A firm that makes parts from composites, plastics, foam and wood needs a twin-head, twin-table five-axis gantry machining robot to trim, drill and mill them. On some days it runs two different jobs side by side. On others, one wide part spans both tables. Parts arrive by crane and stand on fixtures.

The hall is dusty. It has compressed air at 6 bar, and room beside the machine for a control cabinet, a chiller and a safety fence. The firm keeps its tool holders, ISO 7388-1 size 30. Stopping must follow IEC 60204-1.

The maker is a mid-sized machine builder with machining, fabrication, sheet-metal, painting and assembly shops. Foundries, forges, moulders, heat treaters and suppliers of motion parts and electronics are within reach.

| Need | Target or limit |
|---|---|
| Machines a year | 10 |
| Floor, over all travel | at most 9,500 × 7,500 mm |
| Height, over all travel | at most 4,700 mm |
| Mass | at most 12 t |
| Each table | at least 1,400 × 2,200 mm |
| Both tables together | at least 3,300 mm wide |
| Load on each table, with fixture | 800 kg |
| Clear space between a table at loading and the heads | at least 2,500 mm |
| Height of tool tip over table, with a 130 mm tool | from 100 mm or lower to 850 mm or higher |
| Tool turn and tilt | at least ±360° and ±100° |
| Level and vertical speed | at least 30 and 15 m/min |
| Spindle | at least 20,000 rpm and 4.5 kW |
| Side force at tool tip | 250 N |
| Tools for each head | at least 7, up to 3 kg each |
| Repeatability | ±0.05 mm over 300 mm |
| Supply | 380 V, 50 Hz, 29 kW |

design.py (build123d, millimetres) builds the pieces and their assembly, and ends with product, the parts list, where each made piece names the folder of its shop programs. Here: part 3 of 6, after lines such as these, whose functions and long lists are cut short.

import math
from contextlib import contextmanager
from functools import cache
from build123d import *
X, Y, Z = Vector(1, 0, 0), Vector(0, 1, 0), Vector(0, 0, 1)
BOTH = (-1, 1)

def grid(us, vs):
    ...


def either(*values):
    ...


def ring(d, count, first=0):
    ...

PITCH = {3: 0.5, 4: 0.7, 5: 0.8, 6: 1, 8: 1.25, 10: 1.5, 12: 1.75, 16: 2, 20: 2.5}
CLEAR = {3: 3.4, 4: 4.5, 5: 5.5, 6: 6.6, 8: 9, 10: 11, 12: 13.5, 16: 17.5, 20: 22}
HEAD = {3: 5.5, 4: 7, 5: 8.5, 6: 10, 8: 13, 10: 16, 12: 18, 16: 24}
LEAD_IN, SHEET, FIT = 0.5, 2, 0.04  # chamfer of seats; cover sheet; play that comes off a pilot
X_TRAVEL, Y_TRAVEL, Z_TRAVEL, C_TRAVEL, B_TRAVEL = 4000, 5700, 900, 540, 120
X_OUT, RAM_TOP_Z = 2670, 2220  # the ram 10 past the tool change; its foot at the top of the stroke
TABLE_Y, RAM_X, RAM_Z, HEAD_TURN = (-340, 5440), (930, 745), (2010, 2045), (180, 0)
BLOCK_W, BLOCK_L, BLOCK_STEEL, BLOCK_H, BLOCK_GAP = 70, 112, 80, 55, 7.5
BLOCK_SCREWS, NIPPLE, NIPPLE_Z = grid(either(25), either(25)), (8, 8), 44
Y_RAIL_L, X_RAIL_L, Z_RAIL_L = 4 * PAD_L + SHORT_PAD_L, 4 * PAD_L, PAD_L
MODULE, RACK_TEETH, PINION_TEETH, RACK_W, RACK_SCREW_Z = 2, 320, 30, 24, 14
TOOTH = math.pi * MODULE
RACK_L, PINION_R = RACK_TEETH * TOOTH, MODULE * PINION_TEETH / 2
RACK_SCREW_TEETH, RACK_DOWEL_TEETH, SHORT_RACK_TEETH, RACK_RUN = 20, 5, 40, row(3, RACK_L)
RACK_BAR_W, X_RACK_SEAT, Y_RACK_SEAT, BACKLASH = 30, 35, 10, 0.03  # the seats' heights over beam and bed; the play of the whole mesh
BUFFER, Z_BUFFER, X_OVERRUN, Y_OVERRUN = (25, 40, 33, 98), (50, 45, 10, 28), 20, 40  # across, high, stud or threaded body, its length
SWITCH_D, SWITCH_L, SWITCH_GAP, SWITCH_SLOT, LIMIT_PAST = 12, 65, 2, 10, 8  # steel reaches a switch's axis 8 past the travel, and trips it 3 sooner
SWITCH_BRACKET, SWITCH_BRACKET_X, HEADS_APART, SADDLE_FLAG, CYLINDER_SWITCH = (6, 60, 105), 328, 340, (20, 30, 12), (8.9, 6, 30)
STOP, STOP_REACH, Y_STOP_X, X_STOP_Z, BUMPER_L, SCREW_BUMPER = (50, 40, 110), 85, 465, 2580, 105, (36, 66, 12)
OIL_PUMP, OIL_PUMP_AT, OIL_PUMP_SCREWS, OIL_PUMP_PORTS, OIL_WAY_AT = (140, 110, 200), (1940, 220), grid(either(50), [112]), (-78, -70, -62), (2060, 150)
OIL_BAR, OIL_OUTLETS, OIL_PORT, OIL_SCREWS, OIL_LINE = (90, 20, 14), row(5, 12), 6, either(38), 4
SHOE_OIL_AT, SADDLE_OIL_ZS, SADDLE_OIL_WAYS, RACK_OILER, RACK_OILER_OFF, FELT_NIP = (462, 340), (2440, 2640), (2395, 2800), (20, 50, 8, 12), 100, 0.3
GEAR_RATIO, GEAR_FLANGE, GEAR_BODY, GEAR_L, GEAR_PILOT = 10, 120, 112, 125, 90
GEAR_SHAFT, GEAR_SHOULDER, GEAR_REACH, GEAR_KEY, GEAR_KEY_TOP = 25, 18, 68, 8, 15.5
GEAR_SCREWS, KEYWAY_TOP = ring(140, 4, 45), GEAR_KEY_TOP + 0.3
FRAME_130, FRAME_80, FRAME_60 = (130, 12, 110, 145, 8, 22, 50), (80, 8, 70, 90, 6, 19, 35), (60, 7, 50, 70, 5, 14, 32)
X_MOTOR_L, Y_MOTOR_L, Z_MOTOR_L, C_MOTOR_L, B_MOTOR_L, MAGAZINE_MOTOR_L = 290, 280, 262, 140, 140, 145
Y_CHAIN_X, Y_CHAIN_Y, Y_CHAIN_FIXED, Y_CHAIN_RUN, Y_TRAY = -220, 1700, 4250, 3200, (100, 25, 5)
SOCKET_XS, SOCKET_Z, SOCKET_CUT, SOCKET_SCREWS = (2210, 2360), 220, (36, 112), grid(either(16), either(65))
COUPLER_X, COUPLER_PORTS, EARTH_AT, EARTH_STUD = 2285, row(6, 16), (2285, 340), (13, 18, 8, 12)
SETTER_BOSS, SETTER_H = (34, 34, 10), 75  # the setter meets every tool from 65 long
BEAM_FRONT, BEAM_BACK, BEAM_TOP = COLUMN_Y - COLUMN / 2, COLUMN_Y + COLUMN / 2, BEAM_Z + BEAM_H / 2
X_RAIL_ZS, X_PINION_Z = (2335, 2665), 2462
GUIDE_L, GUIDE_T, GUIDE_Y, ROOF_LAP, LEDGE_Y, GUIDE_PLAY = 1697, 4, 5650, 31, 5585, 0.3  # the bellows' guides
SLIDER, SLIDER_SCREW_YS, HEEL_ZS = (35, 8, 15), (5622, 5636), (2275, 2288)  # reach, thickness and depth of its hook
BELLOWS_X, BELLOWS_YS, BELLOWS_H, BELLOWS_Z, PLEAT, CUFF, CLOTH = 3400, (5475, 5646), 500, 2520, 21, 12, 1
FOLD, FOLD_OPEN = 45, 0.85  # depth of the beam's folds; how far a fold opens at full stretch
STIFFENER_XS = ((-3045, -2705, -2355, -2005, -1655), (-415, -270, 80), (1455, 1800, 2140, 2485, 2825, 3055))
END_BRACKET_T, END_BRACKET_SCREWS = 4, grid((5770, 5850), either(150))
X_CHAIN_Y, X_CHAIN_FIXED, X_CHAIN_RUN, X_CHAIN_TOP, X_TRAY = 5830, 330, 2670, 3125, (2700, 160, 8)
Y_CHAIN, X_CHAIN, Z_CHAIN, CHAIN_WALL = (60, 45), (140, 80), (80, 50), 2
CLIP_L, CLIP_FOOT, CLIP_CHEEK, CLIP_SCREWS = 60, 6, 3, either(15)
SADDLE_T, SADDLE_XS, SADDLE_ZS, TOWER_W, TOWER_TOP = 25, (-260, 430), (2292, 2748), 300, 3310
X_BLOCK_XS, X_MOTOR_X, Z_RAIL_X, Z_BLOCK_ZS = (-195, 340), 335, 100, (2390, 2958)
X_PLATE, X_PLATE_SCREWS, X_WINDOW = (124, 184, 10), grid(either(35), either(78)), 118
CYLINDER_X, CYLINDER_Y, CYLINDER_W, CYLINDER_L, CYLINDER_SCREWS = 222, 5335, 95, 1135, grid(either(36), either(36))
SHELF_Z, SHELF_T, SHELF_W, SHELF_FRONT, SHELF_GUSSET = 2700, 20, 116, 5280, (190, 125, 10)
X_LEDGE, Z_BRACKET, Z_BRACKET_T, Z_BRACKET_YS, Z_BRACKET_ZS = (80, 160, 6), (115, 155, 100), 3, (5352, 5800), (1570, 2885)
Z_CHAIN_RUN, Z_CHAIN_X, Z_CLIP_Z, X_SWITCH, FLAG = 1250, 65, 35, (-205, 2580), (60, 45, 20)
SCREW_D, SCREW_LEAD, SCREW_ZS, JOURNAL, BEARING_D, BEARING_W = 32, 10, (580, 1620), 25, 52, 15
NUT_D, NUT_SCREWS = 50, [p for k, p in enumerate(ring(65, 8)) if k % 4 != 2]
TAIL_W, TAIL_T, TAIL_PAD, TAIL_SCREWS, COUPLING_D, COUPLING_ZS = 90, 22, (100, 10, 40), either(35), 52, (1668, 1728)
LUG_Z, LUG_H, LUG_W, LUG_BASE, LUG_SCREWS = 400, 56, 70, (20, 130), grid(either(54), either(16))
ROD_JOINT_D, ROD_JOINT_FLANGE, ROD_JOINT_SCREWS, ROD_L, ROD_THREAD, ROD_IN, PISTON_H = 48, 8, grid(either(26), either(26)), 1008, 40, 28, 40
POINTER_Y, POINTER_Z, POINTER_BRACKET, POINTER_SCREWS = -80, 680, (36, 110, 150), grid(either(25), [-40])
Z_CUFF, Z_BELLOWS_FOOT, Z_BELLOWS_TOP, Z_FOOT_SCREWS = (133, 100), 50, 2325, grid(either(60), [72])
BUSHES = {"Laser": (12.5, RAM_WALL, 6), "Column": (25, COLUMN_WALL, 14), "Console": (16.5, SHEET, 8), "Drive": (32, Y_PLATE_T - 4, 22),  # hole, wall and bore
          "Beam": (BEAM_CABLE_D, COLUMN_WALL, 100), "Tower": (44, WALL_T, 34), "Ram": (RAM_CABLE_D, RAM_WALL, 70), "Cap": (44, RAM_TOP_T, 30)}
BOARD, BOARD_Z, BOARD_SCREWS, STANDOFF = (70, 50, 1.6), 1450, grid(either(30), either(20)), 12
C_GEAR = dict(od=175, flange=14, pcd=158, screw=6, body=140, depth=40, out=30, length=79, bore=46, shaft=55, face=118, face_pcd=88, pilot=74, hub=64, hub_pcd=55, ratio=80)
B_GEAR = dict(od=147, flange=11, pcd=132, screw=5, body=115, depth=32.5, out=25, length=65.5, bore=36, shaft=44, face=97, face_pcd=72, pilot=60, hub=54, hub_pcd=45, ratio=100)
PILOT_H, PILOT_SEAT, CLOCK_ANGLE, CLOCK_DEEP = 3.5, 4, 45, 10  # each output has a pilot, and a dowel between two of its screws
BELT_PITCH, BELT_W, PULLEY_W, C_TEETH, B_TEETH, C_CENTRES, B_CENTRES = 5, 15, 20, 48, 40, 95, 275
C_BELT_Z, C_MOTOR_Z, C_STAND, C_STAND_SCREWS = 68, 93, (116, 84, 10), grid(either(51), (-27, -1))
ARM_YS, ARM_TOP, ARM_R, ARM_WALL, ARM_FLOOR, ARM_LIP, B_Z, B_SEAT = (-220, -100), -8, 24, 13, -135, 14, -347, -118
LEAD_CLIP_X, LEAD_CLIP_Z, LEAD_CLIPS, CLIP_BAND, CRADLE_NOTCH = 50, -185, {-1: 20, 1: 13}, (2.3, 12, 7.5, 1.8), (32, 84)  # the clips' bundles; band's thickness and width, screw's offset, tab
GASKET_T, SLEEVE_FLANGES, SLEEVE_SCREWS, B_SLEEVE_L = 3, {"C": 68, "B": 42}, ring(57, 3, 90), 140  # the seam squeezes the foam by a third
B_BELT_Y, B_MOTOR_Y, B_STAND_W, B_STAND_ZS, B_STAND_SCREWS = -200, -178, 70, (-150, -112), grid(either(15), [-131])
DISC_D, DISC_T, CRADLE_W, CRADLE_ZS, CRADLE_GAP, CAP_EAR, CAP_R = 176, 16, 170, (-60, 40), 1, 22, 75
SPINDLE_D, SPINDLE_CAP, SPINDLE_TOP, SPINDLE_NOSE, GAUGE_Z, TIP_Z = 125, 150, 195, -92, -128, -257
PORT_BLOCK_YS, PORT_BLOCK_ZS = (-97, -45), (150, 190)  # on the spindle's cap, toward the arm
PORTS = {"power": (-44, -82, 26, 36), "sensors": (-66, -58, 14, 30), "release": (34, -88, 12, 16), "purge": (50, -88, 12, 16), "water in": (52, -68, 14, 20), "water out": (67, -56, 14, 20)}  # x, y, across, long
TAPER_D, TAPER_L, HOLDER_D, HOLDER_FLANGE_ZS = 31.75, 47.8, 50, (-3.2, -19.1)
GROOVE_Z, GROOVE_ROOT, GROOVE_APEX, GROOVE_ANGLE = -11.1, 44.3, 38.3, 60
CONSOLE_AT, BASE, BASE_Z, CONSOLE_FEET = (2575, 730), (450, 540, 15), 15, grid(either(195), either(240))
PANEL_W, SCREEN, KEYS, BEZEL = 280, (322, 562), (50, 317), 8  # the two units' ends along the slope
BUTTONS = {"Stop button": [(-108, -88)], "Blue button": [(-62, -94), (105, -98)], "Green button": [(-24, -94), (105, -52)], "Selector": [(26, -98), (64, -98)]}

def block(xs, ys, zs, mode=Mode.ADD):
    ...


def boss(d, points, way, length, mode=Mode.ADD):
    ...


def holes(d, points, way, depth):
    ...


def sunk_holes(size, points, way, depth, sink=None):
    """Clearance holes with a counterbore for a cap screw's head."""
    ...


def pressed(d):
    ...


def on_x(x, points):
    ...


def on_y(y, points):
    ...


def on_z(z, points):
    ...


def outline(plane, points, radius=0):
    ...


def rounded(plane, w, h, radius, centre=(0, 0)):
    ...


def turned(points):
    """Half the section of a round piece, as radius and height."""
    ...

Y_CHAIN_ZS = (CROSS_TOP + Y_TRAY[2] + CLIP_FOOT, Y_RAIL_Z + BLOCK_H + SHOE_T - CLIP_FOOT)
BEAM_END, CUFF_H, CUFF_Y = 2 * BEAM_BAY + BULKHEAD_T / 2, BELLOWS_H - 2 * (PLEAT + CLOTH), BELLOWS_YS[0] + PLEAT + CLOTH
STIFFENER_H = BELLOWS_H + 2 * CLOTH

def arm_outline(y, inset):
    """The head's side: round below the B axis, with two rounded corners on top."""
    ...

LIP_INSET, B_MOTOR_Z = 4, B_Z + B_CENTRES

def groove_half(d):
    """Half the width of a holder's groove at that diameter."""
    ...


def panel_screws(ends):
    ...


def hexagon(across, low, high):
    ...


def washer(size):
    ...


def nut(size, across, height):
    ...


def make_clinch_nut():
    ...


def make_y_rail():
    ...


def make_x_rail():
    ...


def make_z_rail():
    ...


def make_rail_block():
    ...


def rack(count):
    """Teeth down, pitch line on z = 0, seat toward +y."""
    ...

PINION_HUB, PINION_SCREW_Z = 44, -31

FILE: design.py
def make_pinion():
    """On the gearbox's shaft, in the gearbox's coordinates."""
    base, involute = PINION_R * math.cos(math.radians(20)), lambda a: math.tan(a) - a
    half = lambda r: (TOOTH / 4 - BACKLASH / 4) / PINION_R + involute(math.radians(20)) - involute(math.acos(min(base / r, 1)))
    radii = [PINION_R + k * MODULE for k in (-1.25, -0.8, -0.3, 0.3, 1)]
    flanks = [(r, -half(r)) for r in radii] + [(r, half(r)) for r in radii[::-1]]
    points = [(r * math.cos(a + t), r * math.sin(a + t), -GEAR_REACH) for t in (2 * math.pi * k / PINION_TEETH for k in range(PINION_TEETH)) for r, a in flanks]
    with BuildPart() as piece:
        extrude(Face(Wire.make_polygon(points)), amount=RACK_W, dir=Z)
        boss(PINION_HUB, [(0, 0, -GEAR_SHOULDER)], -Z, GEAR_REACH - GEAR_SHOULDER)
        holes(GEAR_SHAFT, [(0, 0, 0)], -Z, GEAR_REACH)
        block((0, KEYWAY_TOP), either(GEAR_KEY / 2), (-GEAR_REACH, 0), Mode.SUBTRACT)
        holes(6, [(0, 0, PINION_SCREW_Z)], -X, PINION_HUB)
    return piece.part


def motor_screws(frame):
    return ring(frame[3], 4, 45)


def plug_of(frame, length):
    """Where the motor's lead plugs in."""
    return 0.7 * frame[0], 0, length - 0.52 * frame[0]


def servo(frame, length):
    """Stator, end shields and encoder cap; the flange seats on z = 0 and the shaft points to -z."""
    w, t, pilot, pcd, screw, shaft, _ = frame
    corner, stack = pcd / 2 - HEAD[screw] / 2 - 1.5, length - 0.3 * w
    with BuildPart() as piece:
        extrude(rounded(Plane.XY, w, w, w / 16), amount=t)
        with BuildSketch():
            Rectangle(w, w)
            Rectangle(2 * corner, 2 * corner, rotation=45, mode=Mode.INTERSECT)
        extrude(amount=stack)
        with Locations((0, 0, t + 0.1 * w)), PolarLocations(w / 2, 4), GridLocations(1, w / 9, 1, 3):  # cooling grooves
            Box(w / 20, w / 22, stack - t - 0.5 * w, align=(Align.CENTER, Align.CENTER, Align.MIN), mode=Mode.SUBTRACT)
        revolve(turned([(0, stack), (0.38 * w, stack), (0.38 * w, length - 4), (0.38 * w - 4, length), (0, length)]), Axis.Z)
        boss(0.22 * w, [plug_of(frame, length)], -X, 0.25 * w)
        boss(pilot - FIT, [(0, 0, 0)], -Z, 3)
        holes(CLEAR[screw], on_z(0, motor_screws(frame)), Z, t)
        holes(shaft + 0.2, [(0, 0, -3)], Z, stack)
        holes(w / 2 + 1, [(0, 0, 2 * t)], Z, stack - 4 * t)
    return piece.part


def rotor(frame, length):
    w, t, _, _, _, shaft, reach = frame
    with BuildPart() as piece:
        boss(shaft, [(0, 0, -reach)], Z, reach + length - 0.3 * w - 4)
        boss(w / 2, [(0, 0, 2 * t + 0.3)], Z, length - 0.3 * w - 4 * t - 0.6)
    return piece.part


GEAR_CASE = 80


def make_gearbox():
    with BuildPart() as piece:
        extrude(rounded(Plane.XY, GEAR_FLANGE, GEAR_FLANGE, 8), amount=16)
        boss(GEAR_BODY, [(0, 0, 0)], Z, GEAR_CASE)
        extrude(rounded(Plane.XY.offset(GEAR_CASE), FRAME_130[0], FRAME_130[0], 8), amount=GEAR_L - GEAR_CASE)
        boss(GEAR_PILOT - 0.3, [(0, 0, 0)], -Z, 6)
        revolve(turned([(0, -6), (17.6, -6), (17.6, 21.7), (43, 21.7), (43, 64.3), (25.2, 64.3), (25.2, GEAR_L - 4), (FRAME_130[2] / 2, GEAR_L - 4), (FRAME_130[2] / 2, GEAR_L), (0, GEAR_L)]), Axis.Z, mode=Mode.SUBTRACT)
        holes(8, on_z(0, GEAR_SCREWS), Z, 16)
        holes(8, on_z(GEAR_L, motor_screws(FRAME_130)), -Z, 20)
    return piece.part


def make_gearbox_output():
    """Planet carrier and keyed shaft."""
    r = GEAR_SHAFT / 2
    with BuildPart() as piece:
        revolve(turned([(0, -GEAR_REACH), (r - 1, -GEAR_REACH), (r, 1 - GEAR_REACH), (r, -GEAR_SHOULDER), (17.5, -GEAR_SHOULDER), (17.5, 22), (42, 22), (42, 64), (10, 64), (10, 30), (0, 30)]), Axis.Z)
        block((0, GEAR_KEY_TOP), either(GEAR_KEY / 2), (4 - GEAR_REACH, -GEAR_SHOULDER - 4))
        holes(10, [(0, 0, -GEAR_REACH)], Z, 24)
    return piece.part


def make_gearbox_input():
    """Sun gear and the clamping hub for the motor's shaft."""
    with BuildPart() as piece:
        revolve(turned([(0, 31), (9.7, 31), (9.7, 65), (25, 65), (25, 118), (FRAME_130[5] / 2, 118), (FRAME_130[5] / 2, 73), (0, 73)]), Axis.Z)
    return piece.part


def wave_housing(g):
    """The flange seats on z = 0; the output looks up."""
    with BuildPart() as piece:
        boss(g["body"] - FIT, [(0, 0, -g["depth"])], Z, g["depth"] + g["out"] - 1)
        chamfer(piece.edges().filter_by(GeomType.CIRCLE), 0.8)
        boss(g["od"], [(0, 0, 0)], Z, g["flange"])
        holes(CLEAR[g["screw"]], on_z(0, ring(g["pcd"], 12)), Z, g["flange"])
        holes(g["face"] + 0.9, [(0, 0, 2)], Z, g["out"])
        holes(g["shaft"] + 0.9, [(0, 0, 2)], -Z, g["length"])
    return piece.part


def wave_output(g):
    with BuildPart() as piece:
        boss(g["face"], [(0, 0, 2.3)], Z, g["out"] - 2.3)
        boss(g["pilot"] - FIT, [(0, 0, g["out"])], Z, PILOT_H)
        chamfer(piece.edges().sort_by(Axis.Z)[-1], LEAD_IN)
        holes(g["shaft"] + 0.9, [(0, 0, 0)], Z, g["out"] + PILOT_H)
        holes(g["screw"], on_z(g["out"], ring(g["face_pcd"], 12)), -Z, 12)
        holes(pressed(g["screw"]), on_z(g["out"], ring(g["face_pcd"], 2, CLOCK_ANGLE)), -Z, CLOCK_DEEP)
    return piece.part


def input_end(g):
    return g["out"] + 1 - g["length"]


def wave_input(g):
    with BuildPart() as piece:
        boss(g["shaft"], [(0, 0, input_end(g))], Z, g["length"])
        boss(g["hub"], [(0, 0, input_end(g))], Z, -g["depth"] - 0.4 - input_end(g))
        holes(g["bore"], [(0, 0, input_end(g))], Z, g["length"])
        holes(4, on_z(input_end(g), ring(g["hub_pcd"], 6)), Z, 6.5)
    return piece.part


BELT_LAND, BELT_BACK, BELT_TOOTH = 0.57, 1.17, [(-1.7, 0), (-1.1, 1.5), (0, 2), (1.1, 1.5), (1.7, 0)]


def pitch_radius(teeth):
    return teeth * BELT_PITCH / (2 * math.pi)


def pulley_teeth(teeth, z):
    r = pitch_radius(teeth)
    polar = [(r - BELT_LAND - 0.08 - 1.08 * deep, ((k + 0.5) * BELT_PITCH + 1.12 * u) / r) for k in range(teeth) for u, deep in BELT_TOOTH]
    return Face(Wire.make_polygon([(q * math.cos(a), q * math.sin(a), z) for q, a in polar]))


def motor_pulley(teeth, frame):
    """The belt's middle is z = 0 and the flange lies toward the motor."""
    with BuildPart() as piece:
        extrude(pulley_teeth(teeth, -PULLEY_W / 2), amount=PULLEY_W, dir=Z)
        boss(2 * pitch_radius(teeth) + 6, [(0, 0, PULLEY_W / 2)], Z, 1.5)
        holes(frame[5], [(0, 0, -PULLEY_W)], Z, 2 * PULLEY_W)
    return piece.part


PULLEY_SEAT = 10


def hollow_pulley(teeth, g, belt, flange):
    """Screwed on a reducer's input end at z = 0; its flange is below (-1) or above (1) the belt."""
    with BuildPart() as piece:
        extrude(pulley_teeth(teeth, belt - PULLEY_W / 2), amount=PULLEY_W, dir=Z)
        boss(g["hub"] + 3, [(0, 0, 0)], Z, belt)
        boss(2 * pitch_radius(teeth) + 6, [(0, 0, belt + flange * PULLEY_W / 2)], flange * Z, 1.5)
        holes(g["bore"], [(0, 0, 0)], Z, belt + PULLEY_W)
        holes(CLEAR[4], on_z(0, ring(g["hub_pcd"], 6)), Z, PULLEY_SEAT)
        holes(HEAD[4] + 0.5, on_z(PULLEY_SEAT, ring(g["hub_pcd"], 6)), Z, belt + PULLEY_W)
    return piece.part


def belt(teeth, centres):
    """Round two equal pulleys at x = 0 and x = centres."""
    r, lap = pitch_radius(teeth), centres + teeth * BELT_PITCH / 2

    def point(s, inward):
        half, s = divmod(s, lap)
        x, y = (s, r - inward) if s < centres else (centres + (r - inward) * math.sin((s - centres) / r), (r - inward) * math.cos((s - centres) / r))
        return (centres - x, -y, -BELT_W / 2) if half else (x, y, -BELT_W / 2)

    inside = [point((k + 0.5) * BELT_PITCH + u, BELT_LAND + deep) for k in range(round(2 * lap / BELT_PITCH)) for u, deep in BELT_TOOTH]
    with BuildPart() as piece:
        with BuildSketch(), Locations((centres / 2, 0)):
            SlotCenterToCenter(centres, 2 * (r + BELT_BACK))
        extrude(amount=BELT_W / 2, both=True)
        extrude(Face(Wire.make_polygon(inside)), amount=BELT_W, dir=Z, mode=Mode.SUBTRACT)
    return piece.part


LOCK_Z, LOCK_H = SCREW_ZS[1] + 2 * BEARING_W, 14


def make_ball_screw():
    (low, high), r, j = SCREW_ZS, SCREW_D / 2, JOURNAL / 2
    with BuildPart() as piece:
        revolve(turned([(0, low - 18), (j - 1, low - 18), (j + 0.005, low - 17), (j + 0.005, low), (r, low), (r, high), (j, high), (j, LOCK_Z + 16), (10, LOCK_Z + 16), (10, COUPLING_ZS[0] + 27), (0, COUPLING_ZS[0] + 27)]), Axis.Z)
    return piece.part


NUT_INLET = (0, 31 + NIPPLE[1], 6)


def make_ball_nut():
    with BuildPart() as piece:
        boss(80, [(0, 0, 0)], Z, 12)
        block(either(40), either(31), (0, 12), Mode.INTERSECT)
        boss(NIPPLE[0], [NUT_INLET], -Y, NIPPLE[1])
        boss(NUT_D - FIT, [(0, 0, 0)], -Z, 78)
        holes(SCREW_D + 0.4, [(0, 0, 12)], -Z, 90)
        holes(CLEAR[8], on_z(0, NUT_SCREWS), Z, 12)
    return piece.part


def sleeve_ring(bore, outside, height):
    with BuildPart() as piece:
        boss(outside, [(0, 0, 0)], Z, height)
        holes(bore, [(0, 0, 0)], Z, height)
        chamfer(piece.edges().filter_by(GeomType.CIRCLE), 0.6)
    return piece.part


def make_coupling():
    length = COUPLING_ZS[1] - COUPLING_ZS[0]
    with BuildPart() as piece:
        revolve(turned([(10, 0), (COUPLING_D / 2, 0), (COUPLING_D / 2, 22), (22, 22), (22, length - 22), (COUPLING_D / 2, length - 22), (COUPLING_D / 2, length), (11, length), (11, length / 2), (10, length / 2)]), Axis.Z)
    return piece.part


SLOT_X, SLOT_DEEP, ROD_Z = 18, 4, LUG_Z + LUG_H / 2 + ROD_THREAD - ROD_IN  # the barrel's sensor slots; the rod's shoulder on the ram
Z_SWITCH_ZS = [RAM_TOP_Z + z + ROD_Z + ROD_L + PISTON_H / 2 - SHELF_Z for z in (-Z_TRAVEL - LIMIT_PAST, LIMIT_PAST)]


def make_balance_cylinder():
    """Rod end down, on z = 0."""
    w = CYLINDER_W
    with BuildPart() as piece:
        extrude(rounded(Plane.XY, w, w, 10), amount=CYLINDER_L)
        with Locations((0, 0, 50)), PolarLocations(w / 2, 4), GridLocations(1, 2 * SLOT_X, 1, 2):
            Box(2 * SLOT_DEEP, 9, CYLINDER_L - 100, align=(Align.CENTER, Align.CENTER, Align.MIN), mode=Mode.SUBTRACT)
        boss(45, [(0, 0, 0)], -Z, 20)
        holes(80, [(0, 0, 50)], Z, CYLINDER_L - 100)
        holes(25.2, [(0, 0, -20)], Z, 80)
        holes(10, on_z(0, CYLINDER_SCREWS), Z, 20)
    return piece.part


def make_cylinder_rod():
    with BuildPart() as piece:
        revolve(turned([(0, -ROD_THREAD), (10, -ROD_THREAD), (10, 0), (12.5, 0), (12.5, ROD_L), (39.9, ROD_L), (39.9, ROD_L + PISTON_H), (0, ROD_L + PISTON_H)]), Axis.Z)
    return piece.part


def make_rod_joint():  # the ball seat inside it is left out
    """Its flange bears under the lug on z = 0; its socket follows the rod by 1 mm and 5 degrees."""
    with BuildPart() as piece:
        extrude(rounded(Plane.XY, LUG_W, LUG_W, 6), amount=-ROD_JOINT_FLANGE)
        boss(ROD_JOINT_D, [(0, 0, 0)], Z, LUG_H)
        holes(20, [(0, 0, LUG_H)], -Z, ROD_IN + 4)
        holes(CLEAR[6], on_z(0, ROD_JOINT_SCREWS), -Z, ROD_JOINT_FLANGE)
    return piece.part


def make_cylinder_switch():
    """Lies on the floor of a slot, y = 0, and senses the piston's magnet."""
    w, t, length = CYLINDER_SWITCH
    with BuildPart() as piece:
        block(either(w / 2), (0, t), either(length / 2))
    return piece.part


def make_proximity_switch():
    """Its face is z = 0."""
    with BuildPart() as piece:
        boss(SWITCH_D, [(0, 0, 0)], Z, SWITCH_L)
    return piece.part


def make_tool_setter():
    with BuildPart() as piece:
        add(studded(30, SETTER_H - 15, 10, SETTER_BOSS[2]))
        boss(20, [(0, 0, 0)], Z, SETTER_H)  # the plunger gives 5
    return piece.part


def make_oil_pump():
    """Hangs on a wall, y = 0, by the lug over its tank."""
    w, deep, h = OIL_PUMP
    with BuildPart() as piece:
        extrude(rounded(Plane.XY, w, deep, 10, (0, deep / 2)), amount=h / 2, both=True)
        block(either(w / 2 - 10), (0, 3), (0, OIL_PUMP_SCREWS[0][1] + 10))
        boss(36, [(0, deep - 30, h / 2)], Z, 12)  # filler cap
        holes(CLEAR[6], on_y(0, OIL_PUMP_SCREWS), Y, 3)
    return piece.part


def make_oil_distributor():
    """A bar along x on z = 0; ports that take no line are plugged."""
    length, w, h = OIL_BAR
    with BuildPart() as piece:
        block(either(length / 2), either(w / 2), (0, h))
        for s in BOTH:
            holes(OIL_PORT, on_y(s * w / 2, grid(OIL_OUTLETS, [h / 2])), -s * Y, OIL_PORT)
        sunk_holes(5, on_z(h, grid(OIL_SCREWS, [0])), -Z, h)
    return piece.part


def make_rack_oiler():
    """A felt roll on a hollow pin, fed through its stud or its foot."""
    d, reach, stud, length = RACK_OILER
    with BuildPart() as piece:
        add(studded(d, reach, stud, length))
        with Locations((0, 0, 9)):
            Torus(d / 2, 1, mode=Mode.SUBTRACT)  # between foot and felt
    return piece.part


def lead_clip(d):
    """Its tab lies on y = 0 with the screw at the origin; the bundle runs along z at -x."""
    band, wide, off, tab = CLIP_BAND
    centre = (-d / 2 - off, -d / 2 - band, -wide / 2)
    with BuildPart() as piece:
        boss(d + 2 * band, [centre], Z, wide)
        block((centre[0], wide / 2), (-tab, 0), either(wide / 2))
        holes(d, [centre], Z, wide)
        holes(CLEAR[5], [(0, 0, 0)], -Y, tab)
    return piece.part


def make_head_gasket():
    with BuildPart() as piece:
        extrude(arm_outline(ARM_YS[0], 0), amount=GASKET_T, dir=-Y)
        extrude(arm_outline(ARM_YS[0], LIP_INSET), amount=GASKET_T, dir=-Y, mode=Mode.SUBTRACT)
    return piece.part


def make_spindle():
    """Water-cooled motor spindle about the B axis; its two plugs and four push-in fittings hang under a block on the rear cap."""
    r, cap, low = SPINDLE_D / 2, SPINDLE_CAP / 2, CRADLE_ZS[0]
    with BuildPart() as piece:
        revolve(turned([(30.2, SPINDLE_NOSE), (48, SPINDLE_NOSE), (48, low - 16), (cap - 4, low - 16), (cap - 4, low - 6), (r, low - 6), (r, 85), (cap, 85), (cap, SPINDLE_TOP - 8), (cap - 8, SPINDLE_TOP), (0, SPINDLE_TOP), (0, 120), (20.2, 120), (20.2, 88.3), (36, 88.3), (36, -38.3), (30.2, -38.3)]), Axis.Z)
        block(either(cap), PORT_BLOCK_YS, PORT_BLOCK_ZS)
        for x, y, across, long in PORTS.values():
            boss(across, [(x, y, PORT_BLOCK_ZS[0])], -Z, long)
    return piece.part


TAPER = [(TAPER_D / 2, 0), (TAPER_D / 2 - TAPER_L * 7 / 48, TAPER_L)]


def make_spindle_shaft():
    socket = [(r, GAUGE_Z + z) for r, z in TAPER] + [(TAPER[1][0], GAUGE_Z + 76), (0, GAUGE_Z + 76)]
    with BuildPart() as piece:
        revolve(turned(socket + [(0, 118), (20, 118), (20, 88), (35, 88), (35, -38), (30, -38), (30, SPINDLE_NOSE - 1), (42, SPINDLE_NOSE - 1), (42, SPINDLE_NOSE - 12), (30, GAUGE_Z)]), Axis.Z)
    return piece.part


def holder_top():
    """Pull stud, taper and flange with its V groove; the gauge line is z = 0."""
    f, (high, low) = HOLDER_D / 2, HOLDER_FLANGE_ZS  # the drive slots are left out
    groove = [(d / 2, GROOVE_Z + s * groove_half(d)) for d, s in ((HOLDER_D, 1), (GROOVE_ROOT, 1), (GROOVE_ROOT, -1), (HOLDER_D, -1))]
    return [(0, 72), (6.5, 72), (6.5, 66), (4.5, 64), (4.5, TAPER_L), *TAPER[::-1], (TAPER_D / 2, high), (f, high), *groove, (f, low)]


def make_collet_chuck():
    with BuildPart() as piece:
        revolve(turned(holder_top() + [(17, HOLDER_FLANGE_ZS[1]), (17, -36), (23, -36), (23, -58), (18, -62), (5, -62), (5, -32), (0, -32)]), Axis.Z)
    return piece.part


def make_router_cutter():
    with BuildPart() as piece:
        boss(10, [(0, 0, 0)], -Z, GAUGE_Z - 32 - TIP_Z)
    return piece.part


def make_saw_arbor():
    blades = [p for z in (-44, -78, -112) for p in ((16, z + 5), (52, z + 1), (52, z - 3), (16, z - 5))]
    with BuildPart() as piece:
        revolve(turned(holder_top() + [(16, HOLDER_FLANGE_ZS[1])] + blades + [(0, -117)]), Axis.Z)
    return piece.part

def chain(section, height, runs):
    """A closed cable chain: its bend lies about the origin, its lower and upper run go to +x."""
    (w, h), long = section, max(runs)
    with BuildPart() as piece:
        for inset, mode in ((0, Mode.ADD), (CHAIN_WALL, Mode.SUBTRACT)):
            with BuildSketch(Plane.XZ), Locations((long, 0)):
                SlotCenterToCenter(2 * long, height - 2 * inset)
                SlotCenterToCenter(2 * long, height - 2 * h + 2 * inset, mode=Mode.SUBTRACT)
            extrude(amount=w / 2 - inset, both=True, mode=mode)
        for run, s in zip(runs, BOTH):
            block((run, 2 * long + height), either(w), (0, s * height), Mode.SUBTRACT)
    return piece.part


def chain_runs(fixed, moving, total):
    """Lengths of the fixed and the moving run, from where their ends lie along the runs."""
    return (total + fixed - moving) / 2, (total - fixed + moving) / 2


X_CHAIN_ZS = (BEAM_TOP + X_TRAY[2] + CLIP_FOOT, X_CHAIN_TOP)
Z_CLIP_YS = [y + Z_BRACKET[1] / 2 - Z_BRACKET_T for y in Z_BRACKET_YS]
Z_CHAIN_YS = (Z_CLIP_YS[0] - CLIP_FOOT - Z_CHAIN[1], Z_CLIP_YS[1] - CLIP_FOOT)
X_LEDGE_X, Z_CHAIN_END = TOWER_W / 2 + X_LEDGE[0] / 2, Z_CLIP_Z - CLIP_L / 4


def y_chain_runs(half):
    return chain_runs(Y_CHAIN_FIXED, TABLE_Y[half] + Y_CHAIN_Y, Y_CHAIN_RUN)


def x_chain_runs(half):
    return chain_runs(-X_CHAIN_FIXED, -RAM_X[half] - X_LEDGE_X, X_CHAIN_RUN)


def z_chain_runs(half):
    return chain_runs(-Z_BRACKET_ZS[1], -RAM_Z[half] - Z_BRACKET_ZS[0], Z_CHAIN_RUN)


def chain_clip(section, sunk=True):
    """Grips a chain's end between two cheeks; the chain runs along x."""
    w, length = section[0] / 2, CLIP_L if sunk else CLIP_L / 2
    with BuildPart() as piece:
        block(either(length / 2), either(w + CLIP_CHEEK), (0, CLIP_FOOT + 0.6 * section[1]))
        block(either(length), either(w), (CLIP_FOOT, 2 * section[1]), Mode.SUBTRACT)
        if sunk:
            with Locations(*on_z(CLIP_FOOT, grid(CLIP_SCREWS, [0]))):
                CounterSinkHole(CLEAR[6] / 2, 1.12 * 6, counter_sink_angle=90)
        else:
            holes(5, on_z(0, grid([0], CLIP_SCREWS)), Z, CLIP_FOOT)
    return piece.part


def fold(x, inner, outer):
    """The C-shaped section of the bellows between two distances from its cuff."""
    side = lambda e: [(BELLOWS_YS[1] - CUFF_Y, CUFF_H / 2 + e), (-e, CUFF_H / 2 + e), (-e, -CUFF_H / 2 - e), (BELLOWS_YS[1] - CUFF_Y, -CUFF_H / 2 - e)]
    return Wire.make_polygon(on_x(x, side(outer) + side(inner)[::-1]))


BELLOWS_ENDS = ((-BELLOWS_X, -RAM_X[0] - SADDLE_XS[1] + END_BRACKET_T), (-RAM_X[0] - SADDLE_XS[0] - END_BRACKET_T, RAM_X[1] + SADDLE_XS[0] + END_BRACKET_T), (RAM_X[1] + SADDLE_XS[1] - END_BRACKET_T, BELLOWS_X))


OUTER_STRETCH = BELLOWS_X - X_OUT + X_TRAVEL - SADDLE_XS[1]
BELLOWS_STRETCH = (OUTER_STRETCH, 2 * (X_OUT + SADDLE_XS[0]), OUTER_STRETCH)


def fold_count(stretch, depth):
    return math.ceil(stretch / (2 * depth * FOLD_OPEN))


def bellows(run):
    """Pleats between flat lands: one at each end and one under each stiffener."""
    start, end = BELLOWS_ENDS[run]
    lands = [CUFF / 2] + [x - start for x in STIFFENER_XS[run]] + [end - start - CUFF / 2]
    stations, folds = [(0, 0)], fold_count(BELLOWS_STRETCH[run], FOLD) + len(lands) - 1
    for a, b in zip(lands, lands[1:]):
        steps = 2 * round(folds * (b - a) / (lands[-1] - lands[0]))
        stations += [(a + CUFF / 2 + (b - a - CUFF) * k / steps, PLEAT if k % 2 else PLEAT - FOLD if 0 < k < steps else 0) for k in range(steps + 1)]
    with BuildPart() as piece:
        add(Solid.make_loft([fold(x, e, e + CLOTH) for x, e in stations + [(end - start, 0)]], ruled=True), clean=False)
    return piece.part


def z_bellows(half):  # finer pleats, so that it follows the whole stroke
    """Covers the ram's rails below the saddle."""
    (w, deep), length = Z_CUFF, Z_BELLOWS_TOP - RAM_Z[half] - Z_BELLOWS_FOOT
    side, steps = lambda e: [(-w - e, 8), (-w - e, deep + e), (w + e, deep + e), (w + e, 8)], 2 * fold_count(Z_BELLOWS_TOP - RAM_TOP_Z + Z_TRAVEL - Z_BELLOWS_FOOT, PLEAT)
    folds = [Wire.make_polygon(on_z(length * k / steps, side(e + CLOTH) + side(e)[::-1])) for k in range(steps + 1) for e in [PLEAT * (k % 2)]]
    with BuildPart() as piece:
        add(Solid.make_loft(folds, ruled=True), clean=False)
    return piece.part


def saddle_apron(hand):
    """Carries the pleats on across the saddle, round the X gearbox and the cylinder's shelf."""
    start, end, steps = TOWER_W / 2 + 8, SADDLE_XS[1] - END_BRACKET_T, 16
    wave = [(start + CUFF + 4 + (end - start - 2 * CUFF - 8) * k / steps, -10 - PLEAT * (k % 2)) for k in range(steps + 1)]
    back = [(hand * x, y) for x, y in [(start, 0), (start + CUFF, 0), *wave, (end - CUFF, 0), (end, 0)]]
    with BuildPart() as piece:
        extrude(outline(Plane.XY.offset(BELLOWS_Z), back + [(x, y - 2 * CLOTH) for x, y in back[::-1]]), amount=CUFF_H / 2 - 10, both=True)
        for x, w, zs in ((X_MOTOR_X, FRAME_130[0], [X_PINION_Z + v for v in either(X_PLATE[1] / 2 + 2)]), (CYLINDER_X, SHELF_W + 16, (SHELF_Z - SHELF_T - 2, SHELF_Z + 2)), (CYLINDER_X, SHELF_GUSSET[2], (SHELF_Z - SHELF_T - SHELF_GUSSET[1] - 2, SHELF_Z))):
            block([hand * x + u for u in either(w / 2 + 2)], either(50), zs, Mode.SUBTRACT)
    return piece.part


def inner_apron(hand):
    """The same between ram and inner edge, round the limit switch; it stands off the blocks' screws."""
    start, end, steps = SADDLE_XS[0] + END_BRACKET_T, -TOWER_W / 2 - 8, 6
    wave = [(start + CUFF + 4 + (end - start - CUFF - 4) * k / steps, -10 - PLEAT * (k % 2)) for k in range(steps + 1)]
    back = [(hand * x, y) for x, y in [(start, 0), (start + CUFF, 0), *wave]]
    with BuildPart() as piece:
        extrude(outline(Plane.XY.offset(BELLOWS_Z), back + [(x, y - 2 * CLOTH) for x, y in back[::-1]]), amount=CUFF_H / 2 - 10, both=True)
        block([hand * X_SWITCH[0] + u for u in either(SWITCH_D + SWITCH_SLOT / 2)], either(50), [X_SWITCH[1] + v for v in either(SWITCH_D)], Mode.SUBTRACT)
    return piece.part


SLIDER_SCREWS = grid([0], [y - CUFF_Y for y in SLIDER_SCREW_YS])


def make_bellows_stiffener():
    """Stands on the ledge, with a heel against its upright."""
    half = CUFF / 2 - 1
    with BuildPart() as piece:
        extrude(Face(fold(-half, CLOTH, CLOTH + PLEAT + 1)), amount=2 * half, dir=X)
        block(either(half), (BELLOWS_YS[1] - CUFF_Y, GUIDE_Y - GUIDE_PLAY - CUFF_Y), [z - BELLOWS_Z for z in HEEL_ZS])
        holes(4, on_z(STIFFENER_H / 2, SLIDER_SCREWS), -Z, 16)
    return piece.part


def make_bellows_slider():
    """Lies on a stiffener's top, z = 0, and hooks over the roof's upright."""
    (reach, t, deep), half, back = SLIDER, CUFF / 2 - 1, GUIDE_Y + GUIDE_T + GUIDE_PLAY - CUFF_Y
    with BuildPart() as piece:
        block(either(half), (GUIDE_Y - reach - CUFF_Y, back + t), (0, t))
        block(either(half), (back, back + t), (-deep, 0))
        holes(CLEAR[4], on_z(0, SLIDER_SCREWS), Z, t)
    return piece.part


def studded(d, height, thread, length):
    """A round body on z = 0 with a threaded stud below it."""
    with BuildPart() as piece:
        revolve(turned([(0, -length), (thread / 2, -length), (thread / 2, 0), (d / 2, 0), (d / 2, height - d / 12), (d / 2 - d / 12, height), (0, height)]), Axis.Z)
    return piece.part


def cable_bush(hole, wall, bore):
    """The wall's outer face is z = 0."""
    r = hole / 2
    with BuildPart() as piece:
        revolve(turned([(bore / 2, -wall - 2), (r - 0.5, -wall - 2), (r + 0.7, -wall), (r, -wall), (r, 0), (r + 2.5, 0), (r + 2, 2), (bore / 2, 2)]), Axis.Z)
    return piece.part


def make_air_fitting():
    with BuildPart() as piece:
        boss(10, [(0, 0, 0)], -Z, 6)
        hexagon(17, 0, 8)
        boss(15, [(0, 0, 8)], Z, 14)
        holes(6, [(0, 0, -6)], Z, 28)
    return piece.part


def make_standoff():
    with BuildPart() as piece:
        boss(3, [(0, 0, 0)], -Z, 6)
        hexagon(5.5, 0, STANDOFF)
        holes(3, [(0, 0, STANDOFF)], -Z, 7)
    return piece.part


POINTER_HOLES = grid((-35, -5), [45])


def make_line_laser():
    """Throws a line down on the work, past the front edge of its bracket; in the bracket's coordinates."""
    out = POINTER_BRACKET[0] - 3
    with BuildPart() as piece:
        extrude(rounded(Plane.XZ.offset(-10), 30, 34, 8, (out - 15, 45)), amount=85, dir=-Y)
        holes(12, [(out - 15, -65, 28)], Z, 4)  # its window
        holes(4, on_x(out, POINTER_HOLES), -X, 8)
    return piece.part


def make_heavy_connector():
    with BuildPart() as piece:
        extrude(rounded(Plane.XY, 44, 142, 5), amount=5)
        extrude(rounded(Plane.XY.offset(-22), SOCKET_CUT[0] - 1, SOCKET_CUT[1] - 1, 4), amount=50)
        extrude(rounded(Plane.XY.offset(10), SOCKET_CUT[0] - 7, SOCKET_CUT[1] - 7, 2), amount=20, mode=Mode.SUBTRACT)
        holes(CLEAR[4], on_z(0, SOCKET_SCREWS), Z, 5)
    return piece.part


def make_hose_coupler():
    """One plug connects all six hoses of a half."""
    with BuildPart() as piece:
        extrude(rounded(Plane.XY, 44, 142, 5), amount=5)
        extrude(rounded(Plane.XY.offset(-22), SOCKET_CUT[0] - 1, SOCKET_CUT[1] - 1, 4), amount=50)
        holes(9, on_z(-22, grid([0], COUPLER_PORTS)), Z, 50)
        holes(CLEAR[4], on_z(0, SOCKET_SCREWS), Z, 5)
    return piece.part


def panel_unit(ends):
    length = ends[1] - ends[0]
    extrude(rounded(Plane.XY, PANEL_W, length - 1, 5), amount=BEZEL)
    extrude(rounded(Plane.XY, PANEL_W - 34, length - 28, 4), amount=-20)
    holes(CLEAR[4], on_z(0, panel_screws(ends)), Z, BEZEL)


def make_screen_unit():
    with BuildPart() as piece:
        panel_unit(SCREEN)
        block(either(108), (-70, 100), (BEZEL - 3, BEZEL), Mode.SUBTRACT)
        with Locations((0, -95, BEZEL)), GridLocations(26, 1, 9, 1):  # soft keys
            Box(20, 12, 3)
    return piece.part


def make_key_unit():
    with BuildPart() as piece:
        panel_unit(KEYS)
        with Locations((0, 45, BEZEL)), GridLocations(24, 24, 10, 6):
            Box(18, 18, 3)
        holes(22, on_z(BEZEL, [p for places in BUTTONS.values() for p in places]), -Z, BEZEL + 20)
    return piece.part


def make_stop_button():
    with BuildPart() as piece:
        revolve(turned([(0, -25), (11, -25), (11, 0), (15, 0), (15, 8), (10, 8), (10, 16), (20, 16), (20, 24), (12, 30), (0, 31)]), Axis.Z)
    return piece.part


def make_selector():
    with BuildPart() as piece:
        add(studded(28, 6, 22, 25))
        block(either(3), either(12), (0, 20))
    return piece.part


# ---------------------------------------------------------------- the list of pieces

STEEL, THIN, ALUMINIUM = "mild steel S235", "steel DC01", "aluminium 6061-T6"
GREY, WHITE, ORANGE, YELLOW, DARK = "#dadadc paint", "#f4f4f4 paint", "#f8620a paint", "#f7d210 paint", "#38383a paint"


def side_name(half):
    return ("Left", "Right")[half]


def made(material, finish, names):
    return {name: {"folder": name.lower().replace(" ", "_"), "material": material, "finish": finish} for name in names.split(", ")}


MADE = {
    **made(STEEL, GREY, "Sleeper plate, Plinth sleeper plate, Bed foot, Pocket wall, Bed tube, Plinth bed tube, Bed end plate, End stop, Outer front side, Outer rear side, Inner front side, Inner rear side"),
    **made(STEEL, GREY, "Rail pad, Short rail pad, Bed cross tube, Cover post, Cover rib, Cover stringer, Y chain tray, Tray post, Y rack bar, Switch bracket, Tie bracket, Tie tube, Tie flange, Tie gusset"),
    **made(STEEL, WHITE, "Cover lug, Table side tube, Table tube cap, Table cross tube, Table strip, Table bearer, Box hood, X chain tray, Railing peg, Console base"),
    **made(THIN, WHITE, "End cover, Middle cover, Drive box, Drive box lid, Box hood cap, Console side, Console front, Console back, Console desk, Desk cheek"),
    **made(STEEL, "blackened steel", "Y chain arm, Y drive plate, X drive plate, Tail block, Bearing retainer"),
    **made("steel C45", "blackened steel", "Screw housing, Nut block"),
    **made(STEEL, GREY, "Plinth flange, Plinth front wall, Plinth rear wall, Plinth outer wall, Plinth rib, Plinth deck, Plinth foot, Foot gusset, Flange gusset, Socket plate"),
    **made(STEEL, GREY, "Front pedestal tube, Pedestal tube, Pedestal gusset, Pedestal cap, Setter pad, Setter flange, Setter arm, Setter arm cap, Setter boss"),
    **made(STEEL, GREY, "Column foot, Column tube, Column rib, Wedge side, Wedge back, Knee side, Knee soffit, Column head"),
    **made(STEEL, GREY, "Beam foot, Inner beam bay, Outer beam bay, Beam bulkhead, Beam end plate, Rack bar, Short rack bar, Limit flag, Hose duct, Railing pad"),
    **made(THIN, GREY, "Hand hole cover"), **made(STEEL, DARK, "Way roof, Way ledge"),
    **made(STEEL, YELLOW, "Railing post, Railing top, Railing bar, Guard lid, Guard band"),
    **made(STEEL, GREY, "Left saddle plate, Right saddle plate, Block riser, Nut pad, Saddle flag, Saddle bumper"),
    **made(STEEL, GREY, "Tower outer side, Tower inner side, Tower hood, X chain ledge, Bellows frame, Z bellows frame, Z bellows foot, Cylinder shelf, Shelf gusset, Rod lug"),
    **made(STEEL, ORANGE, "Left ram tube, Right ram tube, Ram flange, Ram top, Tail pad, Ram panel, Pointer bracket"),
    **made(THIN, ORANGE, "Cap hood, Cap side, Cap back, Ram hatch, Low ram panel"),
    **{f"{on} chain bracket": {"folder": "z_chain_bracket", "material": STEEL, "finish": finish} for on, finish in (("Ram", ORANGE), ("Tower", WHITE))},
    **made(STEEL, DARK, "Bellows bracket, Carriage shoe"), **made(ALUMINIUM, DARK, "C plate"),
    **made(ALUMINIUM, ORANGE, "Head neck, Neck lid, Head arm"), **made("ABS", "#f8620a plastic", "Head cover"),
    **made(ALUMINIUM, "aluminium", "C motor stand, B motor stand, Spindle disc, Spindle cradle, Spindle clamp, Carousel hub, Carousel disc"),
    **made(ALUMINIUM, "#e6e9f0 paint", "Table top"),
    **made("acetal (POM)", "white plastic", "C sleeve, B sleeve, Tool fork"),
    **made(STEEL, GREY, "Magazine pad, Magazine flange, Magazine post, Magazine arm, Magazine outrigger, Magazine brace, Magazine boom, Boom cap, Boom strap, Magazine cheek, Magazine gusset, Magazine shelf"),
    **made("FR4", "green", "Junction board"),
}


def thread(d, points, way, length, male=False, pitch=None):
    return [{"male": male, "d": d, "pitch": pitch or PITCH[d], "from": list(p), "to": list(Vector(p) + way * length)} for p in points]


def bought(make, name, material, finish, grams, *threads):
    return make, {"bought": name, "material": material, "finish": finish, "grams": grams, **({"threads": [t for some in threads for t in some]} if threads else {})}


def motor_parts(axis, name, frame, length, grams):
    return {f"{axis} motor": bought(lambda: servo(frame, length), name, "aluminium", "#d8d8da paint", 0.75 * grams),
            f"{axis} motor rotor": bought(lambda: rotor(frame, length), name, "steel", "bright steel", 0.25 * grams)}


def rail_parts(axis, make, length):
    name = f"profile rail and carriage 35, standard, double seals, hole caps, {length} long, 49.5 kN"
    return {f"{axis} rail": bought(make, name, "bearing steel", "ground steel", round(6.3 * length)),
            f"{axis} block": bought(make_rail_block, name, "bearing steel", "ground steel", 1450, thread(8, on_z(BLOCK_H, BLOCK_SCREWS), -Z, 13))}


def rotary_parts(axis, g, name, grams, teeth, frame, centres, belt_z, flange):
    return {f"{axis} reducer": bought(lambda: wave_housing(g), name, "alloy steel", "grey steel", 0.74 * grams),
            f"{axis} reducer output": bought(lambda: wave_output(g), name, "bearing steel", "bright steel", 0.2 * grams, thread(g["screw"], on_z(g["out"], ring(g["face_pcd"], 12)), -Z, 12)),
            f"{axis} reducer input": bought(lambda: wave_input(g), name, "alloy steel", "bright steel", 0.06 * grams, thread(4, on_z(input_end(g), ring(g["hub_pcd"], 6)), Z, 6.5)),
            f"{axis} hollow pulley": bought(lambda: hollow_pulley(teeth, g, belt_z, flange), f"timing pulley HTD 5M, {teeth} teeth, 15 mm belt, bore {g['bore']}", "aluminium", "aluminium", 190),
            f"{axis} motor pulley": bought(lambda: motor_pulley(teeth, frame), f"timing pulley HTD 5M, {teeth} teeth, 15 mm belt, clamp bush, bore {frame[5]}", "aluminium", "aluminium", 200),
            f"{axis} belt": bought(lambda: belt(teeth, centres), f"timing belt round-tooth 5 mm, 15 wide, endless, {2 * centres + teeth * BELT_PITCH} long", "rubber", "black rubber", 30)}


def chain_parts(axis, section, span, runs, grams, sunk=True):
    name = f"closed cable chain {section[0]} x {section[1]}"
    screws = () if sunk else (thread(5, on_z(0, grid([0], CLIP_SCREWS)), Z, CLIP_FOOT),)
    return {**{f"{side_name(half)} {axis} chain": bought(lambda half=half: chain(section, span[1] - span[0], runs(half)), name, "PA6-GF30", "#2a2a2c plastic", grams) for half in (0, 1)},
            f"{axis} chain clip": bought(lambda: chain_clip(section, sunk), f"end clip with strain relief for cable chain {section[0]} wide", "steel", "zinc steel", (3 if sunk else 2) * section[0], *screws)}


def bearing_parts(piece, name):
    return {f"{piece} inner ring": bought(lambda: sleeve_ring(JOURNAL, 33.6, BEARING_W), name, "bearing steel", "bright steel", 45),
            f"{piece} outer ring": bought(lambda: sleeve_ring(33.8, BEARING_D, BEARING_W), name, "bearing steel", "bright steel", 85)}


def stud_part(sizes, name, material, finish, grams, pitch=None):
    return bought(lambda: studded(*sizes), name, material, finish, grams, thread(sizes[2], [(0, 0, 0)], -Z, sizes[3], True, pitch))


GEARBOX, RACK_SET, BALL_SCREW = "planetary gearbox 120, 10 to 1, 180 N m, 3 arcmin, input with clamp hub", "rack and pinion set, module 2, hardened and ground", "ground ball screw and nut 32 x 10, thread 1040 long, 47 kN"
CYLINDER, SPINDLE = "ISO air cylinder 80 x 1000, magnet piston, G3/8 elbow and breather, 2700 N pull at 6 bar", "spindle motor 5.5 kW 380 V 24000 rpm, water cooled, ISO 30 with drawbar clamp"
BUTTON_THREAD = thread(22, [(0, 0, 0)], -Z, 25, True, 1)
BOUGHT = {
    **rail_parts("Y", make_y_rail, Y_RAIL_L), **rail_parts("X", make_x_rail, X_RAIL_L), **rail_parts("Z", make_z_rail, Z_RAIL_L),
    "Rack": bought(lambda: rack(RACK_TEETH), RACK_SET, "steel", "blackened steel", 8200),
    "Short rack": bought(lambda: rack(SHORT_RACK_TEETH), RACK_SET, "steel", "blackened steel", 1020),
    "Pinion": bought(make_pinion, RACK_SET, "steel", "bright steel", 650, thread(6, [(-PINION_HUB / 2, 0, PINION_SCREW_Z)], X, (PINION_HUB - GEAR_SHAFT) / 2)),
    "Gearbox": bought(make_gearbox, GEARBOX, "steel", "#d8d8da paint", 5200, thread(8, on_z(0, GEAR_SCREWS), Z, 16), thread(8, on_z(GEAR_L, motor_screws(FRAME_130)), -Z, 20)),
    "Gearbox output": bought(make_gearbox_output, GEARBOX, "steel", "bright steel", 2000, thread(10, [(0, 0, -GEAR_REACH)], Z, 24)),
    "Gearbox input": bought(make_gearbox_input, GEARBOX, "steel", "bright steel", 600),
    **motor_parts("Y", "AC servo motor 2.9 kW 380 V, 13.8 N m, 2000 rpm, absolute encoder, 24 V spring brake 15 N m", FRAME_130, Y_MOTOR_L, 15500),
    **motor_parts("X", "AC servo motor 1.8 kW 380 V, 8.6 N m, 2000 rpm, absolute encoder, 24 V spring brake 15 N m", FRAME_130, X_MOTOR_L, 13000),
    **motor_parts("Z", "AC servo motor 2 kW 380 V, 9.5 N m, 2000 rpm, absolute encoder, 24 V spring brake 15 N m", FRAME_130, Z_MOTOR_L, 13000),
    **motor_parts("C", "AC servo motor 750 W 220 V, 2.4 N m, 3000 to 5000 rpm, absolute encoder", FRAME_80, C_MOTOR_L, 2800),
    **motor_parts("B", "AC servo motor 400 W 220 V, 1.27 N m, 3000 to 6000 rpm, absolute encoder, 24 V spring brake", FRAME_60, B_MOTOR_L, 1700),
    **motor_parts("Magazine", "AC servo motor 850 W 380 V, 5.4 N m, 1500 rpm, absolute encoder", FRAME_130, MAGAZINE_MOTOR_L, 5600),
    **rotary_parts("C", C_GEAR, "strain wave reducer size 40, hollow, output with pilot and dowel holes, 80 to 1, 206 N m, bore 46", 7300, C_TEETH, FRAME_80, C_CENTRES, C_BELT_Z + input_end(C_GEAR), -1),
    **rotary_parts("B", B_GEAR, "strain wave reducer size 32, hollow, output with pilot and dowel holes, 100 to 1, 137 N m, bore 36", 4360, B_TEETH, FRAME_60, B_CENTRES, B_SEAT + input_end(B_GEAR) - B_BELT_Y, 1),
    "Ball screw": bought(make_ball_screw, BALL_SCREW, "bearing steel", "bright steel", 6400, thread(JOURNAL, [(0, 0, LOCK_Z - 1)], Z, 17, True, 1.5)),
    "Ball nut": bought(make_ball_nut, BALL_SCREW, "bearing steel", "grey steel", 935),
    **bearing_parts("Thrust bearing", "angular contact ball bearing 7205, 25 x 52 x 15"), **bearing_parts("Tail bearing", "ball bearing 6205 2RS, 25 x 52 x 15"),
    "Lock nut": bought(lambda: sleeve_ring(JOURNAL, 33.5, LOCK_H), "precision lock nut M25 x 1.5", "steel", "blackened steel", 45, thread(JOURNAL, [(0, 0, 0)], Z, LOCK_H, False, 1.5)),
    "Coupling": bought(make_coupling, "disc coupling with clamp hubs, 20 to 22, 40 N m", "aluminium", "aluminium", 290),
    "Balance cylinder": bought(make_balance_cylinder, CYLINDER, "aluminium", "aluminium", 8500, thread(10, on_z(0, CYLINDER_SCREWS), Z, 20)),
    "Cylinder rod": bought(make_cylinder_rod, CYLINDER, "steel", "chrome", 4700, thread(20, [(0, 0, -ROD_THREAD)], Z, ROD_THREAD, True, 1.5)),
    "Rod nut": (lambda: nut(20, 30, 10), {"bought": "ISO4035 M20x1.5"}),
    "Rod joint": bought(make_rod_joint, "floating joint for piston rod M20 x 1.5, flange type, 1 mm and 5 degrees, 11 kN", "steel", "zinc steel", 950, thread(20, [(0, 0, LUG_H)], -Z, ROD_IN + 4, False, 1.5)),
    "Cylinder switch": bought(make_cylinder_switch, "magnetic cylinder switch for T slot, with clamp screw, 24 V PNP NC", "PA6", "black plastic", 6),
    "Oil pump": bought(make_oil_pump, "central lubrication pump 24 V 30 W, 1 l tank, 15 bar, with level and pressure switch", "PA6", "grey plastic", 2400),
    "Oil distributor": bought(make_oil_distributor, "oil metering distributor, 10 ports for 4 mm line", "aluminium", "aluminium", 65),
    "Rack oiler": bought(make_rack_oiler, "felt oiling roll 20 x 40 on a hollow pin, M8 stud", "felt", "grey felt", 40, thread(RACK_OILER[2], [(0, 0, 0)], -Z, RACK_OILER[3], True)),
    **{f"Lead clip {d}": bought(lambda d=d: lead_clip(d), f"rubber-lined P-clip {d} x 12 for M5", "steel", "zinc steel", d / 2) for d in LEAD_CLIPS.values()},
    "Spindle": bought(make_spindle, SPINDLE, "steel", "#c4c4c6 paint", 15000), "Spindle shaft": bought(make_spindle_shaft, SPINDLE, "steel", "bright steel", 5000),
    "Collet chuck": bought(make_collet_chuck, "ISO 7388-1 size 30 collet chuck ER32 with clamp nut, 10 mm collet", "steel", "bright steel", 750),
    "Router cutter": bought(make_router_cutter, "HSS router cutter 10 x 97", "steel", "bright steel", 58),
    "Saw arbor": bought(make_saw_arbor, "ISO 7388-1 size 30 arbor with three 104 mm saw blades", "steel", "bright steel", 2200),
    **chain_parts("Y", Y_CHAIN, Y_CHAIN_ZS, y_chain_runs, 4500), **chain_parts("X", X_CHAIN, X_CHAIN_ZS, x_chain_runs, 10000), **chain_parts("Z", Z_CHAIN, Z_CHAIN_YS, z_chain_runs, 3500, False),
    **{f"{name} bellows": bought(lambda run=run: bellows(run), f"pleated way cover 500 x 170, {name.lower()} run", "fabric", "#0c0c0c fabric", 5100) for run, name in enumerate(("Left", "Middle", "Right"))},
    **{f"{side_name(half)} Z bellows": bought(lambda half=half: z_bellows(half), f"pleated way cover 310 x 115, {side_name(half).lower()} ram", "fabric", "#0c0c0c fabric", 180) for half in (0, 1)},
    **{f"{side_name(half)} apron": bought(lambda half=half: saddle_apron(BOTH[half]), f"pleated apron 268 x 436, {side_name(half).lower()} saddle", "fabric", "#0c0c0c fabric", 200) for half in (0, 1)},
    **{f"{side_name(half)} inner apron": bought(lambda half=half: inner_apron(BOTH[half]), f"pleated apron 98 x 436, {side_name(half).lower()} saddle", "fabric", "#0c0c0c fabric", 75) for half in (0, 1)},
    "Bellows stiffener": bought(make_bellows_stiffener, "way cover support frame 500 x 170", "PVC", "#b4b4b4 plastic", 245, thread(4, on_z(STIFFENER_H / 2, SLIDER_SCREWS), -Z, 16)),
    "Bellows slider": bought(make_bellows_slider, "way cover slider for a 4 mm guide", "acetal (POM)", "black plastic", 7),
    "Buffer": stud_part(BUFFER, "adjustable shock absorber M33 x 1.5, 25 stroke, 170 J", "steel", "blackened steel", 450, 1.5),
    "Z buffer": stud_part(Z_BUFFER, "rubber buffer 50 x 45 M10, one stud 28 mm", "rubber", "black rubber", 150),
    "Screw bumper": bought(lambda: sleeve_ring(*SCREW_BUMPER), "rubber bumper ring 36 x 66 x 12, self-adhesive", "rubber", "black rubber", 35),
    "Head gasket": bought(make_head_gasket, "EPDM foam tape 4 x 3, self-adhesive", "foam", "black rubber", 2),
    "Earth stud": stud_part(EARTH_STUD, "earth stud M8 with nuts and toothed washer", "brass", "brass", 25),
    **{f"Washer M{size}": bought(lambda size=size: washer(size), f"large washer ISO7093 M{size}", "steel", "zinc steel", grams) for size, grams in ((6, 2.8), (8, 6.2))},
    "Washer M16": (lambda: washer(16), {"bought": "ISO7089 M16"}), "Clinch nut": (make_clinch_nut, {"bought": "CLINCH M4"}),
    "Switch nut": (lambda: nut(12, 18, 6), {"bought": "ISO4035 M12x1"}),
    "Console foot": stud_part((45, BASE_Z, 8, 12), "machine foot 45 with M8 stud", "rubber", "grey rubber", 45),
    "Tool setter": bought(make_tool_setter, "tool setter switch 24 V, 75 high, 5 mm overtravel, M10 stud", "stainless steel", "bright steel", 280, thread(10, [(0, 0, 0)], -Z, SETTER_BOSS[2], True)),
    "Proximity switch": bought(make_proximity_switch, "inductive proximity switch M12 x 1, 4 mm range, 24 V PNP NC", "brass", "nickel", 45, thread(SWITCH_D, [(0, 0, SWITCH_L)], -Z, SWITCH_L, True, 1)),
    **{f"{place} cable bush": bought(lambda sizes=sizes: cable_bush(*sizes), "rubber cable bush, {} hole, {} wall, {} bore".format(*sizes), "rubber", "black rubber", round((sizes[0] ** 2 - sizes[2] ** 2) * (sizes[1] + 5) / 1000, 1))
       for place, sizes in BUSHES.items()},
    "Air fitting": bought(make_air_fitting, "push-in fitting M10 for 6 mm hose", "brass", "nickel", 22, thread(10, [(0, 0, 0)], -Z, 6, True)),
    "Standoff": bought(make_standoff, "hexagon standoff M3 x 12, male and female", "brass", "nickel", 3, thread(3, [(0, 0, 0)], -Z, 6, True), thread(3, [(0, 0, STANDOFF)], -Z, 7)),
    "Line laser": bought(make_line_laser, "line laser module 24 V, class 2", "aluminium", "black paint", 130, thread(4, on_x(POINTER_BRACKET[0] - 3, POINTER_HOLES), -X, 8)),
    "Heavy connector": bought(make_heavy_connector, "heavy-duty supply socket, modular, size 24B, bulkhead housing, 690 V 40 A", "aluminium", "grey paint", 380),
    "Hose coupler": bought(make_hose_coupler, "multi-coupling for six hoses, 6 to 12 mm, bulkhead half, 10 bar", "aluminium", "aluminium", 480),
    "Screen unit": bought(make_screen_unit, "CNC display unit 10.4 inch, 24 V", "ABS", "#2b2b2d plastic", 2200),
    "Key unit": bought(make_key_unit, "CNC key panel 24 V with 22 mm holes", "ABS", "#2b2b2d plastic", 1600, thread(22, on_z(BEZEL, [p for places in BUTTONS.values() for p in places]), -Z, BEZEL + 20, False, 1)),
    "Stop button": bought(make_stop_button, "red mushroom stop switch 22 mm, 40 mm head, twist release, 2 NC", "PA6", "red plastic", 70, BUTTON_THREAD),
    "Blue button": stud_part((30, 12, 22, 25), "push button 22 mm, blue, 1 NO", "PA6", "#2a44c8 plastic", 40, 1),
    "Green button": stud_part((30, 12, 22, 25), "push button 22 mm, green, 1 NO", "PA6", "#7fd04a plastic", 40, 1),
    "Selector": bought(make_selector, "selector switch 22 mm, 2 positions", "PA6", "black plastic", 45, BUTTON_THREAD),
}
NORMS = {"Cap": "ISO4762", "Button": "ISO7380", "Sunk": "ISO10642", "Set": "ISO4026", "Dowel": "ISO2338"}


def entry(piece):
    if piece in BOUGHT:
        return BOUGHT[piece][1]
    return MADE.get(piece) or {"bought": f"{NORMS[piece.split()[0]]} {piece.split()[-1]}"}


# ---------------------------------------------------------------- putting it together

class Frame:
    """A place to measure from. With hand -1 it mirrors x, so that one description serves both halves."""

    def __init__(self, place=Location(), hand=1):
        self.place, self.hand = place, hand

    def point(self, p):
        x, y, z = p
        return (self.place * Pos(self.hand * x, y, z)).position

    def way(self, v):
        return self.point(v) - self.point((0, 0, 0))

    def moved(self, x, y, z):
        return Frame(self.place * Pos(self.hand * x, y, z), self.hand)

    def at(self, x, y, z, even="x"):
        """For a piece that is symmetric along its axis `even`: the left half takes it turned over."""
        return self.moved(x, y, z).place * {"x": Rot(), "y": Rot(0, 0, 180), "z": Rot(0, 180, 0)}[even if self.hand < 0 else "x"]

    def aim(self, p, z, x=None, y=None):
        """The piece's z, and its x or y, point the given ways."""
        x_dir = self.way(x) if x else self.way(y).cross(self.way(z)) if y else None
        return Plane(self.point(p), x_dir=x_dir, z_dir=self.way(z)).location
